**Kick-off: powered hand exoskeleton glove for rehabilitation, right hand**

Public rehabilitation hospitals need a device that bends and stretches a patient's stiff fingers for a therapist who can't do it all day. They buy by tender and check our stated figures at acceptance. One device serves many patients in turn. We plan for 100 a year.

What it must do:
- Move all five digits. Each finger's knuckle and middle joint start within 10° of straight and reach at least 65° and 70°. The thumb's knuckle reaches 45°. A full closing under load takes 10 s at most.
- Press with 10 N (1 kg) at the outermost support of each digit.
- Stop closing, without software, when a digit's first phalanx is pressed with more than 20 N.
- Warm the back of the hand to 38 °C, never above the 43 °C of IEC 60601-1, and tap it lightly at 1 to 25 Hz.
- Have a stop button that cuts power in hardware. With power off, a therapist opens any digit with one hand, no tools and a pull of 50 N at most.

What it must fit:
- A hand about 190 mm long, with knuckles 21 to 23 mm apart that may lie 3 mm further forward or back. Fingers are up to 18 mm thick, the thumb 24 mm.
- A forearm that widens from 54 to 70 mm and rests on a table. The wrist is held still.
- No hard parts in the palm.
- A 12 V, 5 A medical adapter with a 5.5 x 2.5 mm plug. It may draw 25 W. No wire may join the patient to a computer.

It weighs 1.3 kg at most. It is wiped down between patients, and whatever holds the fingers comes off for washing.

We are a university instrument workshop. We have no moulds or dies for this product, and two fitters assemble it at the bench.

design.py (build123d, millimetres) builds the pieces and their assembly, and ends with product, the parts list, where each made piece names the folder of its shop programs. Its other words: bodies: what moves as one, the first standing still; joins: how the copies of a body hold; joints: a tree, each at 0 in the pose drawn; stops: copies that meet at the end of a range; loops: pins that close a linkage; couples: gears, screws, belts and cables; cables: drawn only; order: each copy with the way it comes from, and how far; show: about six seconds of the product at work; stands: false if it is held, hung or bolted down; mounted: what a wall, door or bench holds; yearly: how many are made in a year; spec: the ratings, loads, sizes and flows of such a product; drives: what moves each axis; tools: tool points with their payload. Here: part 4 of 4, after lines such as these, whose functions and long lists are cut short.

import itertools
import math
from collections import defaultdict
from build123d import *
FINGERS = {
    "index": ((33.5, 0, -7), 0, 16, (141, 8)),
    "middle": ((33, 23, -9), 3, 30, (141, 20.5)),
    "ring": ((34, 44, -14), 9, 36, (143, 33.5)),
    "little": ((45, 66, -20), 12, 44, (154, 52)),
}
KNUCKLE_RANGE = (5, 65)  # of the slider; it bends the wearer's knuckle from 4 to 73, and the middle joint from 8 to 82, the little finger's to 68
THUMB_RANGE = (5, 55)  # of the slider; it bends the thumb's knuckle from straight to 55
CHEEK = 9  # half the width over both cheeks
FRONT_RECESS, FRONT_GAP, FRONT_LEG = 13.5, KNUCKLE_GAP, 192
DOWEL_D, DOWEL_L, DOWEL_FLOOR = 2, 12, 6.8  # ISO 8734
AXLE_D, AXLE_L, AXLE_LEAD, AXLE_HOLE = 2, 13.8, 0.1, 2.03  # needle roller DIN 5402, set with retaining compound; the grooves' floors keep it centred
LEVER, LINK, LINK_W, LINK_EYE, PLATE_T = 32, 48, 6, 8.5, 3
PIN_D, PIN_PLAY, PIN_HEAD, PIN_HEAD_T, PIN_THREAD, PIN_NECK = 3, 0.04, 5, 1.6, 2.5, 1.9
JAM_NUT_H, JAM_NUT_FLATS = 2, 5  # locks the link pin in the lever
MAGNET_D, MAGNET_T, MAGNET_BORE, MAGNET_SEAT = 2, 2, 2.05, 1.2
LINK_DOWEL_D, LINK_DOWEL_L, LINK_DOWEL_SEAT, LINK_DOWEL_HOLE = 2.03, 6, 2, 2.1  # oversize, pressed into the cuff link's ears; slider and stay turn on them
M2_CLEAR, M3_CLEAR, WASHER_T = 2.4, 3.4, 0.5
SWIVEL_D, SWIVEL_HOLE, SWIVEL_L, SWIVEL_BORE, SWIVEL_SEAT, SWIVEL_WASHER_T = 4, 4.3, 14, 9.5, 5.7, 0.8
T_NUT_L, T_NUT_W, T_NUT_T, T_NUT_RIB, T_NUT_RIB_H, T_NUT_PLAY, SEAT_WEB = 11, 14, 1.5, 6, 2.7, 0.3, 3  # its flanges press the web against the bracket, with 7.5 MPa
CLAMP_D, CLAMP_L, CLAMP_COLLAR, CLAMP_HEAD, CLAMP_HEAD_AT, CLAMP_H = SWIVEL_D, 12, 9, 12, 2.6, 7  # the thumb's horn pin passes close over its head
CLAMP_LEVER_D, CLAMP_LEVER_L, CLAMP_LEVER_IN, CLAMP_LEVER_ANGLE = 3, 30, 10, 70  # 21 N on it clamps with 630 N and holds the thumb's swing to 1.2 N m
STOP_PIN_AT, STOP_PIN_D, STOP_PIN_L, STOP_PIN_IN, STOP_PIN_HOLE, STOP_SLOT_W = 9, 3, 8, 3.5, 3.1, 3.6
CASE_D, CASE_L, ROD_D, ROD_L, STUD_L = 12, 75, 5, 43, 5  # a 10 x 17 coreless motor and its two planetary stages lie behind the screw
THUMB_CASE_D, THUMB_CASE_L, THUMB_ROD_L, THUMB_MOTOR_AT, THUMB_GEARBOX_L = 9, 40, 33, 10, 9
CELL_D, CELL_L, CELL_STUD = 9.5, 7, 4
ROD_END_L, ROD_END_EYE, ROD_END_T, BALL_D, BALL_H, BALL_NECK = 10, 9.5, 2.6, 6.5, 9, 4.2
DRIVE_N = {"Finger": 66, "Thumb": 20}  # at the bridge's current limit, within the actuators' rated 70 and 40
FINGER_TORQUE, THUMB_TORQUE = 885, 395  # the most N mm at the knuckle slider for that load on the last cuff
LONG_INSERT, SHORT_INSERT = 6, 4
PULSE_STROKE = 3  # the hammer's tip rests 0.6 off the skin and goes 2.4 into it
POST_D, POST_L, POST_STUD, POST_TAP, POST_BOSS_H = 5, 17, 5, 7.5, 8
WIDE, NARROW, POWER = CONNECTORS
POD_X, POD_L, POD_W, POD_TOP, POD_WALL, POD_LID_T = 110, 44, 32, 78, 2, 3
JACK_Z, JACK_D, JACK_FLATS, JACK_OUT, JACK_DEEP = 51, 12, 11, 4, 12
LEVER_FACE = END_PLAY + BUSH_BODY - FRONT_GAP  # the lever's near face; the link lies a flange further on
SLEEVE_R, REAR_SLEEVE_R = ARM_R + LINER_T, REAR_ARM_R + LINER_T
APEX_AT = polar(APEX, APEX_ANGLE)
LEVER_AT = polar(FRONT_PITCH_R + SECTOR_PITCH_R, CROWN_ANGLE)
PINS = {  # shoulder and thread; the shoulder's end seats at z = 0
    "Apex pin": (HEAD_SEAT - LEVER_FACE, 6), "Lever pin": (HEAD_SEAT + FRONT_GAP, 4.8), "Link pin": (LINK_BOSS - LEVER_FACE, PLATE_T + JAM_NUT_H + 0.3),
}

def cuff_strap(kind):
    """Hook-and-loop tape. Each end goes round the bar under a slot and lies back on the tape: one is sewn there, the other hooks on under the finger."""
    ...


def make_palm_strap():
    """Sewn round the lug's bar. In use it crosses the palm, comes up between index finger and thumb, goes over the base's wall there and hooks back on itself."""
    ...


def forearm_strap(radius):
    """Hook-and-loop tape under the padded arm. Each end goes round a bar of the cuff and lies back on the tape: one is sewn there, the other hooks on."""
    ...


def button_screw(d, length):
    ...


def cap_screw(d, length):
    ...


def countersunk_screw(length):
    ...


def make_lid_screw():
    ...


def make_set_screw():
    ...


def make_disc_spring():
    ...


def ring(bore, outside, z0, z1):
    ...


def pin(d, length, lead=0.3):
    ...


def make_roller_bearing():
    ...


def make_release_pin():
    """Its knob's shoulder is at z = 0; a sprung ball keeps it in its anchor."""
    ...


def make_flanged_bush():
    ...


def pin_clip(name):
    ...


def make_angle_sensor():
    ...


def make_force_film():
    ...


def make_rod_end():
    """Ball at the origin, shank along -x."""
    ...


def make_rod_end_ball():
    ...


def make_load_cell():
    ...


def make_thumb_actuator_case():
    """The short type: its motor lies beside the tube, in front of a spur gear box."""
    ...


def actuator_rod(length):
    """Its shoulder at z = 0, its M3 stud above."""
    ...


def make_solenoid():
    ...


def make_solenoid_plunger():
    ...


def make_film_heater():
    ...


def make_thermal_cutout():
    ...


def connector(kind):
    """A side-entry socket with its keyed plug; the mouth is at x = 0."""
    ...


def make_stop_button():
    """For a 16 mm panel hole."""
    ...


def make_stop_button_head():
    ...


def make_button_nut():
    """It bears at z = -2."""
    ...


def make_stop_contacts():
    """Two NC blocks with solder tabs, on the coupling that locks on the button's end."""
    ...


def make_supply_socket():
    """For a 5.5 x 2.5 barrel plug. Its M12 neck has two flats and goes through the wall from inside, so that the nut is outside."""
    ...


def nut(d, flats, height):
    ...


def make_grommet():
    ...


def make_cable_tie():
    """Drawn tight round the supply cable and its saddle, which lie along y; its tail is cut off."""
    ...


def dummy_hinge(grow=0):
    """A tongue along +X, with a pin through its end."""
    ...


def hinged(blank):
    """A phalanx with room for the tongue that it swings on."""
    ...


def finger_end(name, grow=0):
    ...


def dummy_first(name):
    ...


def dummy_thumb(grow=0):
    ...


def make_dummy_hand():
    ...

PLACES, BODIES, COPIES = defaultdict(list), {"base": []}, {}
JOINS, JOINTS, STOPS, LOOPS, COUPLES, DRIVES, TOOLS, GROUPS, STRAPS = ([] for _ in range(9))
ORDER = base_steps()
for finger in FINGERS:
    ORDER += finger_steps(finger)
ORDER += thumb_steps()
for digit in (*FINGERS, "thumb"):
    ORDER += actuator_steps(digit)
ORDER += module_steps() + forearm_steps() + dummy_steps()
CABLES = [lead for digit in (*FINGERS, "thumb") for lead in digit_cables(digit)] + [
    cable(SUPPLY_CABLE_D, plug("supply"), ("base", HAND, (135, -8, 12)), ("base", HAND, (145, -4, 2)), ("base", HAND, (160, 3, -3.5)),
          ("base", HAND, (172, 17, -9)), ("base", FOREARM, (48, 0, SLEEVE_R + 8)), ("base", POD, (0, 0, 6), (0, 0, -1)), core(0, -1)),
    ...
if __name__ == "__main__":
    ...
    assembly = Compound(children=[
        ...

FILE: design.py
        *[place * part for part in [make_thumb_actuator_case()] for place in PLACES["Thumb actuator case"]],  # Thumb actuator case
        *[place * part for part in [actuator_rod(THUMB_ROD_L)] for place in PLACES["Thumb actuator rod"]],  # Thumb actuator rod
        *[place * part for part in [make_load_cell()] for place in PLACES["Load cell"]],  # Load cell
        *[place * part for part in [make_rod_end()] for place in PLACES["Rod end"]],  # Rod end
        *[place * part for part in [make_rod_end_ball()] for place in PLACES["Rod end ball"]],  # Rod end ball
        *[place * part for part in [pin_clip("Horn pin")] for place in PLACES["Pin clip"]],  # Pin clip
        *[place * part for part in [pin_clip("Cuff pin")] for place in PLACES["Cuff clip"]],  # Cuff clip
        *[place * part for part in [make_release_pin()] for place in PLACES["Release pin"]],  # Release pin
        *[place * part for part in [pin(AXLE_D, AXLE_L, AXLE_LEAD)] for place in PLACES["Roller axle"]],  # Roller axle
        *[place * part for part in [make_roller_bearing()] for place in PLACES["Roller bearing"]],  # Roller bearing
        *[place * part for part in [make_flanged_bush()] for place in PLACES["Flanged bush"]],  # Flanged bush
        *[place * part for part in [make_angle_sensor()] for place in PLACES["Angle sensor"]],  # Angle sensor
        *[place * part for part in [make_force_film()] for place in PLACES["Force film"]],  # Force film
        *[place * part for part in [make_film_heater()] for place in PLACES["Film heater"]],  # Film heater
        *[place * part for part in [make_thermal_cutout()] for place in PLACES["Thermal cut-out"]],  # Thermal cut-out
        *[place * part for part in [make_thermal_cutout()] for place in PLACES["Solenoid cut-out"]],  # Solenoid cut-out
        *[place * part for part in [make_solenoid()] for place in PLACES["Solenoid"]],  # Solenoid
        *[place * part for part in [make_solenoid_plunger()] for place in PLACES["Solenoid plunger"]],  # Solenoid plunger
        *[place * part for part in [connector(WIDE)] for place in PLACES["Wide connector"]],  # Wide connector
        *[place * part for part in [connector(NARROW)] for place in PLACES["Narrow connector"]],  # Narrow connector
        *[place * part for part in [connector(POWER)] for place in PLACES["Supply connector"]],  # Supply connector
        *[place * part for part in [make_stop_button()] for place in PLACES["Stop button"]],  # Stop button
        *[place * part for part in [make_stop_button_head()] for place in PLACES["Stop button head"]],  # Stop button head
        *[place * part for part in [make_button_nut()] for place in PLACES["Button nut"]],  # Button nut
        *[place * part for part in [make_stop_contacts()] for place in PLACES["Stop contacts"]],  # Stop contacts
        *[place * part for part in [make_supply_socket()] for place in PLACES["Supply socket"]],  # Supply socket
        *[place * part for part in [nut(JACK_D, 14, 2.5)] for place in PLACES["Socket nut"]],  # Socket nut
        *[place * part for part in [make_grommet()] for place in PLACES["Grommet"]],  # Grommet
        *[place * part for part in [make_cable_tie()] for place in PLACES["Cable tie"]],  # Cable tie
        *[place * part for part in [make_palm_strap()] for place in PLACES["Palm strap"]],  # Palm strap
        *[place * part for part in [cuff_strap("Finger")] for place in PLACES["Finger strap"]],  # Finger strap
        *[place * part for part in [cuff_strap("Front")] for place in PLACES["Front strap"]],  # Front strap
        *[place * part for part in [cuff_strap("Thumb")] for place in PLACES["Thumb strap"]],  # Thumb strap
        *[place * part for part in [forearm_strap(SLEEVE_R)] for place in PLACES["Forearm strap"]],  # Forearm strap
        *[place * part for part in [forearm_strap(REAR_SLEEVE_R)] for place in PLACES["Rear forearm strap"]],  # Rear forearm strap
        *[place * part for part in [cap_screw(SWIVEL_D, SWIVEL_L)] for place in PLACES["Swivel screw"]],  # Swivel screw
        *[place * part for part in [make_disc_spring()] for place in PLACES["Disc spring"]],  # Disc spring
        *[place * part for part in [countersunk_screw(8)] for place in PLACES["Block screw"]],  # Block screw
        *[place * part for part in [button_screw(3, 10)] for place in PLACES["Flange screw"]],  # Flange screw
        *[place * part for part in [ring(3.2, 7, 0, WASHER_T)] for place in PLACES["Flange washer"]],  # Flange washer
        *[place * part for part in [nut(PIN_THREAD, JAM_NUT_FLATS, JAM_NUT_H)] for place in PLACES["Jam nut"]],  # Jam nut
        *[place * part for part in [button_screw(2.5, 16)] for place in PLACES["Tie screw"]],  # Tie screw
        *[place * part for part in [button_screw(2.5, 14)] for place in PLACES["Module screw"]],  # Module screw
        *[place * part for part in [button_screw(3, 8)] for place in PLACES["Plate screw"]],  # Plate screw
        *[place * part for part in [cap_screw(3, 10)] for place in PLACES["Carrier screw"]],  # Carrier screw
        *[place * part for part in [make_lid_screw()] for place in PLACES["Lid screw"]],  # Lid screw
        *[place * part for part in [make_set_screw()] for place in PLACES["Set screw"]],  # Set screw
        *[place * part for part in [ring(4.3, 9, 0, SWIVEL_WASHER_T)] for place in PLACES["Swivel washer"]],  # Swivel washer
        *[place * part for part in [ring(3, 4, -LONG_INSERT, 0)] for place in PLACES["Long insert"]],  # Long insert
        *[place * part for part in [ring(3, 4, -SHORT_INSERT, 0)] for place in PLACES["Short insert"]],  # Short insert
        *[place * part for part in [pin(CLAMP_LEVER_D, CLAMP_LEVER_L)] for place in PLACES["Clamp lever"]],  # Clamp lever
        *[place * part for part in [pin(DOWEL_D, DOWEL_L)] for place in PLACES["Cheek dowel"]],  # Cheek dowel
        *[place * part for part in [pin(LINK_DOWEL_D, LINK_DOWEL_L)] for place in PLACES["Link dowel"]],  # Link dowel
        *[place * part for part in [pin(STOP_PIN_D, STOP_PIN_L)] for place in PLACES["Stop pin"]],  # Stop pin
        *[place * part for part in [pin(MAGNET_D, MAGNET_T)] for place in PLACES["Sensor magnet"]],  # Sensor magnet
        *[place * part for part in [make_dummy_hand()] for place in PLACES["Dummy hand"]],  # Dummy hand
        *[place * part for part in [dummy_hinge()] for place in PLACES["Dummy hinge"]],  # Dummy hinge
        *[place * part for part in [hinged(dummy_thumb())] for place in PLACES["Dummy thumb"]],  # Dummy thumb
        *[place * part for part in [dummy_first("index")] for place in PLACES["Dummy index root"]],  # Dummy index root
        *[place * part for part in [hinged(finger_end("index"))] for place in PLACES["Dummy index end"]],  # Dummy index end
        *[place * part for part in [dummy_first("middle")] for place in PLACES["Dummy middle root"]],  # Dummy middle root
        *[place * part for part in [hinged(finger_end("middle"))] for place in PLACES["Dummy middle end"]],  # Dummy middle end
        *[place * part for part in [dummy_first("ring")] for place in PLACES["Dummy ring root"]],  # Dummy ring root
        *[place * part for part in [hinged(finger_end("ring"))] for place in PLACES["Dummy ring end"]],  # Dummy ring end
        *[place * part for part in [dummy_first("little")] for place in PLACES["Dummy little root"]],  # Dummy little root
        *[place * part for part in [hinged(finger_end("little"))] for place in PLACES["Dummy little end"]],  # Dummy little end
    ])

ALUMINIUM, BRASS, STAINLESS, HARD_STAINLESS, PA12 = "aluminium 6061-T6", "brass C360", "stainless steel 303", "stainless steel 420", "PA12"
HARD_ALUMINIUM = "aluminium 7075-T6"  # the cheeks' grooves bear the rollers, and a knuckle slider's toothed arc carries the whole finger
POLISHED, STEEL, GOLD, BRONZE, BLACK_METAL = "chrome", "stainless steel", "gold", "#8a7468 anodised aluminium", "#141414 anodised aluminium"
BROWN, GREY, BLACK, BLACK_FOAM, BEIGE, SKIN = "#8d6e5a plastic", "#85858a plastic", "#141414 plastic", "black rubber", "#e6c3a8 plastic", "#ecc9b0 plastic"
FINGER_ACTUATOR = "micro linear actuator 12 V 0.25 A, geared 20:1, 36 stroke, 70 N at 4 mm/s, 8 mm/s unloaded, self-locking lead screw, with potentiometer"
THUMB_ACTUATOR = "micro linear actuator 12 V 0.25 A, folded, 25 stroke, 40 N at 7 mm/s, 14 mm/s unloaded, self-locking lead screw, with potentiometer"
ROD_END, SOLENOID = "ball rod end M3, bore 3", "tubular push solenoid 13 x 15, 12 V 4 W, 3 stroke, with return spring"
STOP_BUTTON, DOWEL = "emergency stop button 16 mm, 30 mm head, twist release, 2 NC", "hardened dowel pin ISO 8734 2 m6 x 12, stainless"
PITCHES = {2: 0.4, 2.5: 0.45, 3: 0.5, 4: 0.7}


def male(d, start, length, along=(0, 0, 1), pitch=None):
    return {"male": True, "d": d, "pitch": pitch or PITCHES[d], "from": list(start), "to": [s + length * a for s, a in zip(start, along)]}


def female(*sizes, **more):
    return male(*sizes, **more) | {"male": False}


def made(folder, material, finish, **more):
    return {"folder": folder, "material": material, "finish": finish} | more


def bought(name, finish, material, grams, **more):
    return {"bought": name, "finish": finish, "material": material, "grams": grams} | more


def dummy(grams):
    return bought("jointed training hand of soft foam", SKIN, "foam", grams, prop=True)


def grip(share, digits=(*FINGERS, "thumb")):
    """The actuators' travel at that share of a full grip; spread and swing stay as they are set."""
    ranges = {each["name"]: each.get("range") for each in JOINTS}
    held = {f"{name} spread": 0 for name in FINGERS} | {"thumb swing": 0}
    return held | {f"{name} drive": round(low + share * (high - low), 1) for name in digits for low, high in [ranges[f"{name} drive"]]}


SHOW = [
    *[{"move": {"pulse": stroke}, "seconds": 0.1} for stroke in (PULSE_STROKE, 0) * 2],
    {"move": grip(0.85, ("ring", "little")) | grip(0.7, ("middle",)) | grip(0.5, ("index", "thumb")), "seconds": 1.8},
    {"move": grip(0.85) | grip(0.75, ("index", "thumb")), "seconds": 1.8},
    {"move": grip(0.15), "seconds": 3.6},
]

product = {
    "name": "Powered hand exoskeleton for rehabilitation",
    "yearly": 100,
    "pieces": {
        "Hand base": made("hand_base", PA12, BROWN),
        "Base pad": made("base_pad", "foam", BLACK_FOAM),
        "Warm plate": made("warm_plate", ALUMINIUM, "aluminium"),
        "Actuator carrier": made("actuator_carrier", ALUMINIUM, GOLD),
        "Side plate": made("side_plate", PA12, GREY),
        "Pulse hammer": made("pulse_hammer", PA12, BLACK),
        "Thumb bracket": made("thumb_bracket", PA12, BROWN),
        "Thumb pad": made("thumb_pad", "foam", BLACK_FOAM),
        "Anchor bush": made("anchor_bush", STAINLESS, STEEL),
        "Knuckle bracket": made("knuckle_bracket", ALUMINIUM, BRONZE),
        "Bracket spacer": made("bracket_spacer", ALUMINIUM, BRONZE),
        "T-nut": made("t_nut", STAINLESS, STEEL, threads=[female(SWIVEL_D, (0, 0, -T_NUT_T), T_NUT_T + T_NUT_RIB_H)]),
        "Knuckle near cheek": made("knuckle_near_cheek", HARD_ALUMINIUM, POLISHED),
        "Knuckle far cheek": made("knuckle_far_cheek", HARD_ALUMINIUM, POLISHED, threads=[female(PIN_THREAD, (APEX_AT.X, APEX_AT.Y, LEVER_FACE), -CHEEK - LEVER_FACE)]),
        "Front near cheek": made("front_near_cheek", HARD_ALUMINIUM, POLISHED),
        "Front far cheek": made("front_far_cheek", HARD_ALUMINIUM, POLISHED, threads=[female(PIN_THREAD, (LEVER_AT.X, LEVER_AT.Y, -FRONT_GAP), FRONT_GAP - CHEEK)]),
        "Knuckle slider": made("knuckle_slider", HARD_ALUMINIUM, GOLD),
        "Front slider": made("front_slider", ALUMINIUM, GOLD),
        "Thumb slider": made("thumb_slider", ALUMINIUM, GOLD),
        "Sensor pinion": made("sensor_pinion", ALUMINIUM, GOLD),
        "Sector lever": made("sector_lever", BRASS, "brass", threads=[female(PIN_THREAD, (LEVER, 0, 0), -PLATE_T)]),
        "Top link": made("top_link", ALUMINIUM, GOLD),
        "Cuff link": made("cuff_link", ALUMINIUM, GOLD),
        "Stay": made("stay", ALUMINIUM, GOLD),
        "Apex pin": made("apex_pin", STAINLESS, STEEL, threads=[male(PIN_THREAD, (0, 0, 0), -PINS["Apex pin"][1])]),
        "Lever pin": made("lever_pin", STAINLESS, STEEL, threads=[male(PIN_THREAD, (0, 0, 0), -PINS["Lever pin"][1])]),
        "Link pin": made("link_pin", HARD_STAINLESS, STEEL, threads=[male(PIN_THREAD, (0, 0, 0), -PINS["Link pin"][1])]),
        "Horn pin": made("horn_pin", STAINLESS, STEEL),
        "Cuff pin": made("cuff_pin", STAINLESS, STEEL),
        "Clamp screw": made("clamp_screw", STAINLESS, STEEL, threads=[male(CLAMP_D, (0, 0, 0), -CLAMP_L)]),
        "Cross link": made("cross_link", BRASS, "brass"),
        "Clevis": made("clevis", HARD_ALUMINIUM, GOLD),
        "Finger cuff": made("finger_cuff", PA12, BLACK),
        "Front cuff": made("front_cuff", PA12, BLACK),
        "Thumb cuff": made("thumb_cuff", PA12, BLACK),
        "Cuff pad": made("cuff_pad", "foam", BLACK_FOAM),
        "Module post": made("module_post", ALUMINIUM, "aluminium", threads=[male(3, (0, 0, 0), -POST_STUD)]),
        "Module tray": made("module_tray", PA12, BLACK),
        "Module lid": made("module_lid", PA12, BLACK),
        "Control board": made("control_board", "FR4", "green plastic"),
        "Wrist tube": made("wrist_tube", STAINLESS, STEEL),
        "Wrist rod": made("wrist_rod", HARD_STAINLESS, STEEL),
        "Brace collar": made("brace_collar", ALUMINIUM, BLACK_METAL),
        "Rod block": made("rod_block", ALUMINIUM, BLACK_METAL),
        "Forearm cuff": made("forearm_cuff", PA12, GREY),
        "Cuff liner": made("cuff_liner", "foam", BLACK_FOAM),
        "Rear cuff liner": made("rear_cuff_liner", "foam", BLACK_FOAM),
        "Pod lid": made("pod_lid", PA12, "yellow plastic"),
        "Finger actuator case": bought(FINGER_ACTUATOR, STEEL, "aluminium 6061-T6", 32, threads=[female(3, (0, 0, 0), CELL_STUD + 0.8)]),
        "Finger actuator rod": bought(FINGER_ACTUATOR, STEEL, "stainless steel 303", 6, threads=[male(3, (0, 0, 0), STUD_L)]),
        "Thumb actuator case": bought(THUMB_ACTUATOR, STEEL, "aluminium 6061-T6", 26, threads=[female(3, (0, 0, 0), CELL_STUD + 0.8)]),
        "Thumb actuator rod": bought(THUMB_ACTUATOR, STEEL, "stainless steel 303", 5, threads=[male(3, (0, 0, 0), STUD_L)]),
        "Load cell": bought("in-line load cell 100 N, 350 ohm bridge, M3 studs", "black paint", "aluminium 7075-T6", 2, threads=[male(3, (0, 0, 0), -CELL_STUD), male(3, (0, 0, CELL_L), CELL_STUD)]),
        "Rod end": bought(ROD_END, "brass", "brass C360", 1.5, threads=[female(3, (-ROD_END_L, 0, 0), CELL_STUD + 0.5, (1, 0, 0))]),
        "Rod end ball": bought(ROD_END, STEEL, "stainless steel 420", 0.8),
        "Pin clip": {"bought": "DIN6799 2.3"},
        "Cuff clip": {"bought": "DIN6799 1.5"},
        "Release pin": bought("ball detent pin 3 x 12 grip, hardened, with knob, 10 N to pull", BLACK, HARD_STAINLESS, 0.9),
        "Roller axle": bought("needle roller DIN 5402 2 x 13.8, flat ends, hardened stainless", STEEL, HARD_STAINLESS, 0.35),
        "Roller bearing": bought("hardened and ground steel bush 2 F7 x 5 x 3, stainless, 54 HRC", STEEL, HARD_STAINLESS, 0.4),
        "Flanged bush": bought("flanged plain bush, bore 3, outside 4.5, flange 7.5, plastic, cut from 5 to 4 long", "#404040 plastic", "acetal (POM)", 0.1),
        "Angle sensor": bought("magnetic angle sensor module 10 x 10, 3.3 V, analogue output", "green plastic", "FR4", 0.3),
        "Force film": bought("film force sensor (FSR) 19 x 13, 100 N, 10 kohm at 20 N", BLACK, "PET", 0.1),
        "Film heater": bought("polyimide film heater 12 V 4 W with thermistor", "#b5651d plastic", "PET", 1),
        "Thermal cut-out": bought("thermal cut-out 41 C within 2 K, 2 A, normally closed", "white plastic", "PBT-GF30", 1),
        "Solenoid cut-out": bought("thermal cut-out 55 C, 2 A, normally closed", "white plastic", "PBT-GF30", 1),
        "Solenoid": bought(SOLENOID, STEEL, "mild steel S235", 11),
        "Solenoid plunger": bought(SOLENOID, STEEL, "mild steel S235", 2),
        "Wide connector": bought("JST SH socket and plug, 10 ways, 1 A", "#202020 plastic", "PA6", 0.3),
        "Narrow connector": bought("JST SH socket and plug, 6 ways, 1 A", "#202020 plastic", "PA6", 0.2),
        "Supply connector": bought("Molex Pico-Lock 1.5 socket and plug, 5 ways, 3 A", "#202020 plastic", "PA6", 0.3),
        "Stop button": bought(STOP_BUTTON, BLACK, "PA6", 5, threads=[male(16, (0, 0, -0.5), -9, pitch=1)]),
        "Stop button head": bought(STOP_BUTTON, "red plastic", "PA6", 6),
        "Button nut": bought(STOP_BUTTON, GREY, "PA6", 1.5, threads=[female(16, (0, 0, -2), -3.9, pitch=1)]),
        "Stop contacts": bought(STOP_BUTTON, GREY, "PA6", 5),
        "Supply socket": bought("DC panel socket 5.5 x 2.5, 12 V 5 A, rear mounting", BLACK, "PA6", 3, threads=[male(JACK_D, (0, 0, -POD_WALL), POD_WALL + JACK_OUT, pitch=1)]),
        "Socket nut": bought("thin nut M12 x 1", STEEL, "brass C360", 1.2, threads=[female(12, (0, 0, 0), 2.5, pitch=1)]),
        "Grommet": bought("rubber grommet for a 6 mm hole, 6 x 4, 1.5 mm panel", "black rubber", "rubber", 0.2),
        "Cable tie": bought("nylon cable tie 2.5 wide, 80 N, closed round 5 mm", BLACK, "PA6", 0.1),
        "Palm strap": bought("hook-and-loop tape 15 wide, 310 long", BEIGE, "fabric", 2.3),
        "Finger strap": bought("thin hook-and-loop tape 13 wide, 100 long", BEIGE, "fabric", 0.6),
        "Front strap": bought("thin hook-and-loop tape 13 wide, 90 long", BEIGE, "fabric", 0.5),
        "Thumb strap": bought("thin hook-and-loop tape 13 wide, 110 long", BEIGE, "fabric", 0.6),
        "Forearm strap": bought("hook-and-loop tape 25 wide, 190 long", BLACK_FOAM, "fabric", 2.5),
        "Rear forearm strap": bought("hook-and-loop tape 25 wide, 240 long", BLACK_FOAM, "fabric", 3),
        "Swivel screw": {"bought": "ISO4762 M4x14", "finish": STEEL},
        "Disc spring": bought("disc spring DIN 2093 A, 8 x 4.2 x 0.4, 0.6 high when free, 210 N at 0.45", "blackened steel", "spring steel 51CrV4", 0.11, flexible=True),
        "Block screw": {"bought": "ISO10642 M2x8", "finish": STEEL},
        "Flange screw": {"bought": "ISO7380 M3x10", "finish": STEEL},
        "Flange washer": {"bought": "ISO7089 M3"},
        "Jam nut": {"bought": "ISO4032 M2.5"},
        "Tie screw": {"bought": "ISO7380 M2.5x16", "finish": STEEL},
        "Module screw": {"bought": "ISO7380 M2.5x14", "finish": STEEL},
        "Plate screw": {"bought": "ISO7380 M3x8", "finish": STEEL},
        "Carrier screw": {"bought": "ISO4762 M3x10", "finish": STEEL},
        "Lid screw": {"bought": "TAPPING 2.2x9.5"},
        "Set screw": {"bought": "ISO4026 M3x3"},
        "Swivel washer": {"bought": "ISO7089 M4"},
        "Long insert": {"bought": "INSERT M3x6"},
        "Short insert": {"bought": "INSERT M3x4"},
        "Clamp lever": {"bought": "ISO2338 3x30"},
        "Cheek dowel": bought(DOWEL, STEEL, HARD_STAINLESS, 0.3),
        "Link dowel": bought("hardened and ground oversize dowel pin 2.03 x 6, stainless", STEEL, HARD_STAINLESS, 0.15),
        "Stop pin": {"bought": "ISO2338 3x8"},
        "Sensor magnet": bought("neodymium magnet 2 x 2, diametrically magnetised", STEEL, "mild steel S235", 0.05),
        "Dummy hand": dummy(420),
        "Dummy hinge": dummy(0.1),
        "Dummy thumb": dummy(8),
        "Dummy index root": dummy(6),
        "Dummy index end": dummy(7),
        "Dummy middle root": dummy(6),
        "Dummy middle end": dummy(7),
        "Dummy ring root": dummy(6),
        "Dummy ring end": dummy(7),
        "Dummy little root": dummy(6),
        "Dummy little end": dummy(7),
    },
    "bodies": BODIES,
    "joins": JOINS,
    "joints": JOINTS,
    "stops": STOPS,
    "loops": LOOPS,
    "couples": COUPLES,
    "drives": DRIVES,
    "tools": TOOLS,
    "cables": CABLES,
    "order": GROUPS + ORDER,
    "show": SHOW,
    "stands": False,
    "mounted": ["Hand base-1", "Forearm cuff-1"],  # worn, not bolted down: the wearer's hand and forearm hold these by their straps
    "spec": {
        "grams": 1150,
        "volts": 12, "watts": 25, "hot": {"Film heater-1": 38},
        "work": [{"drive": f"{name} drive", "by": "motor", "out": f"{name} knuckle", "travel": high - low, "newtons": torque, "rated": DRIVE_N[size]}
                 for name, size, (low, high), torque in (("index", "Finger", KNUCKLE_RANGE, FINGER_TORQUE), ("thumb", "Thumb", THUMB_RANGE, THUMB_TORQUE))],
    },
}
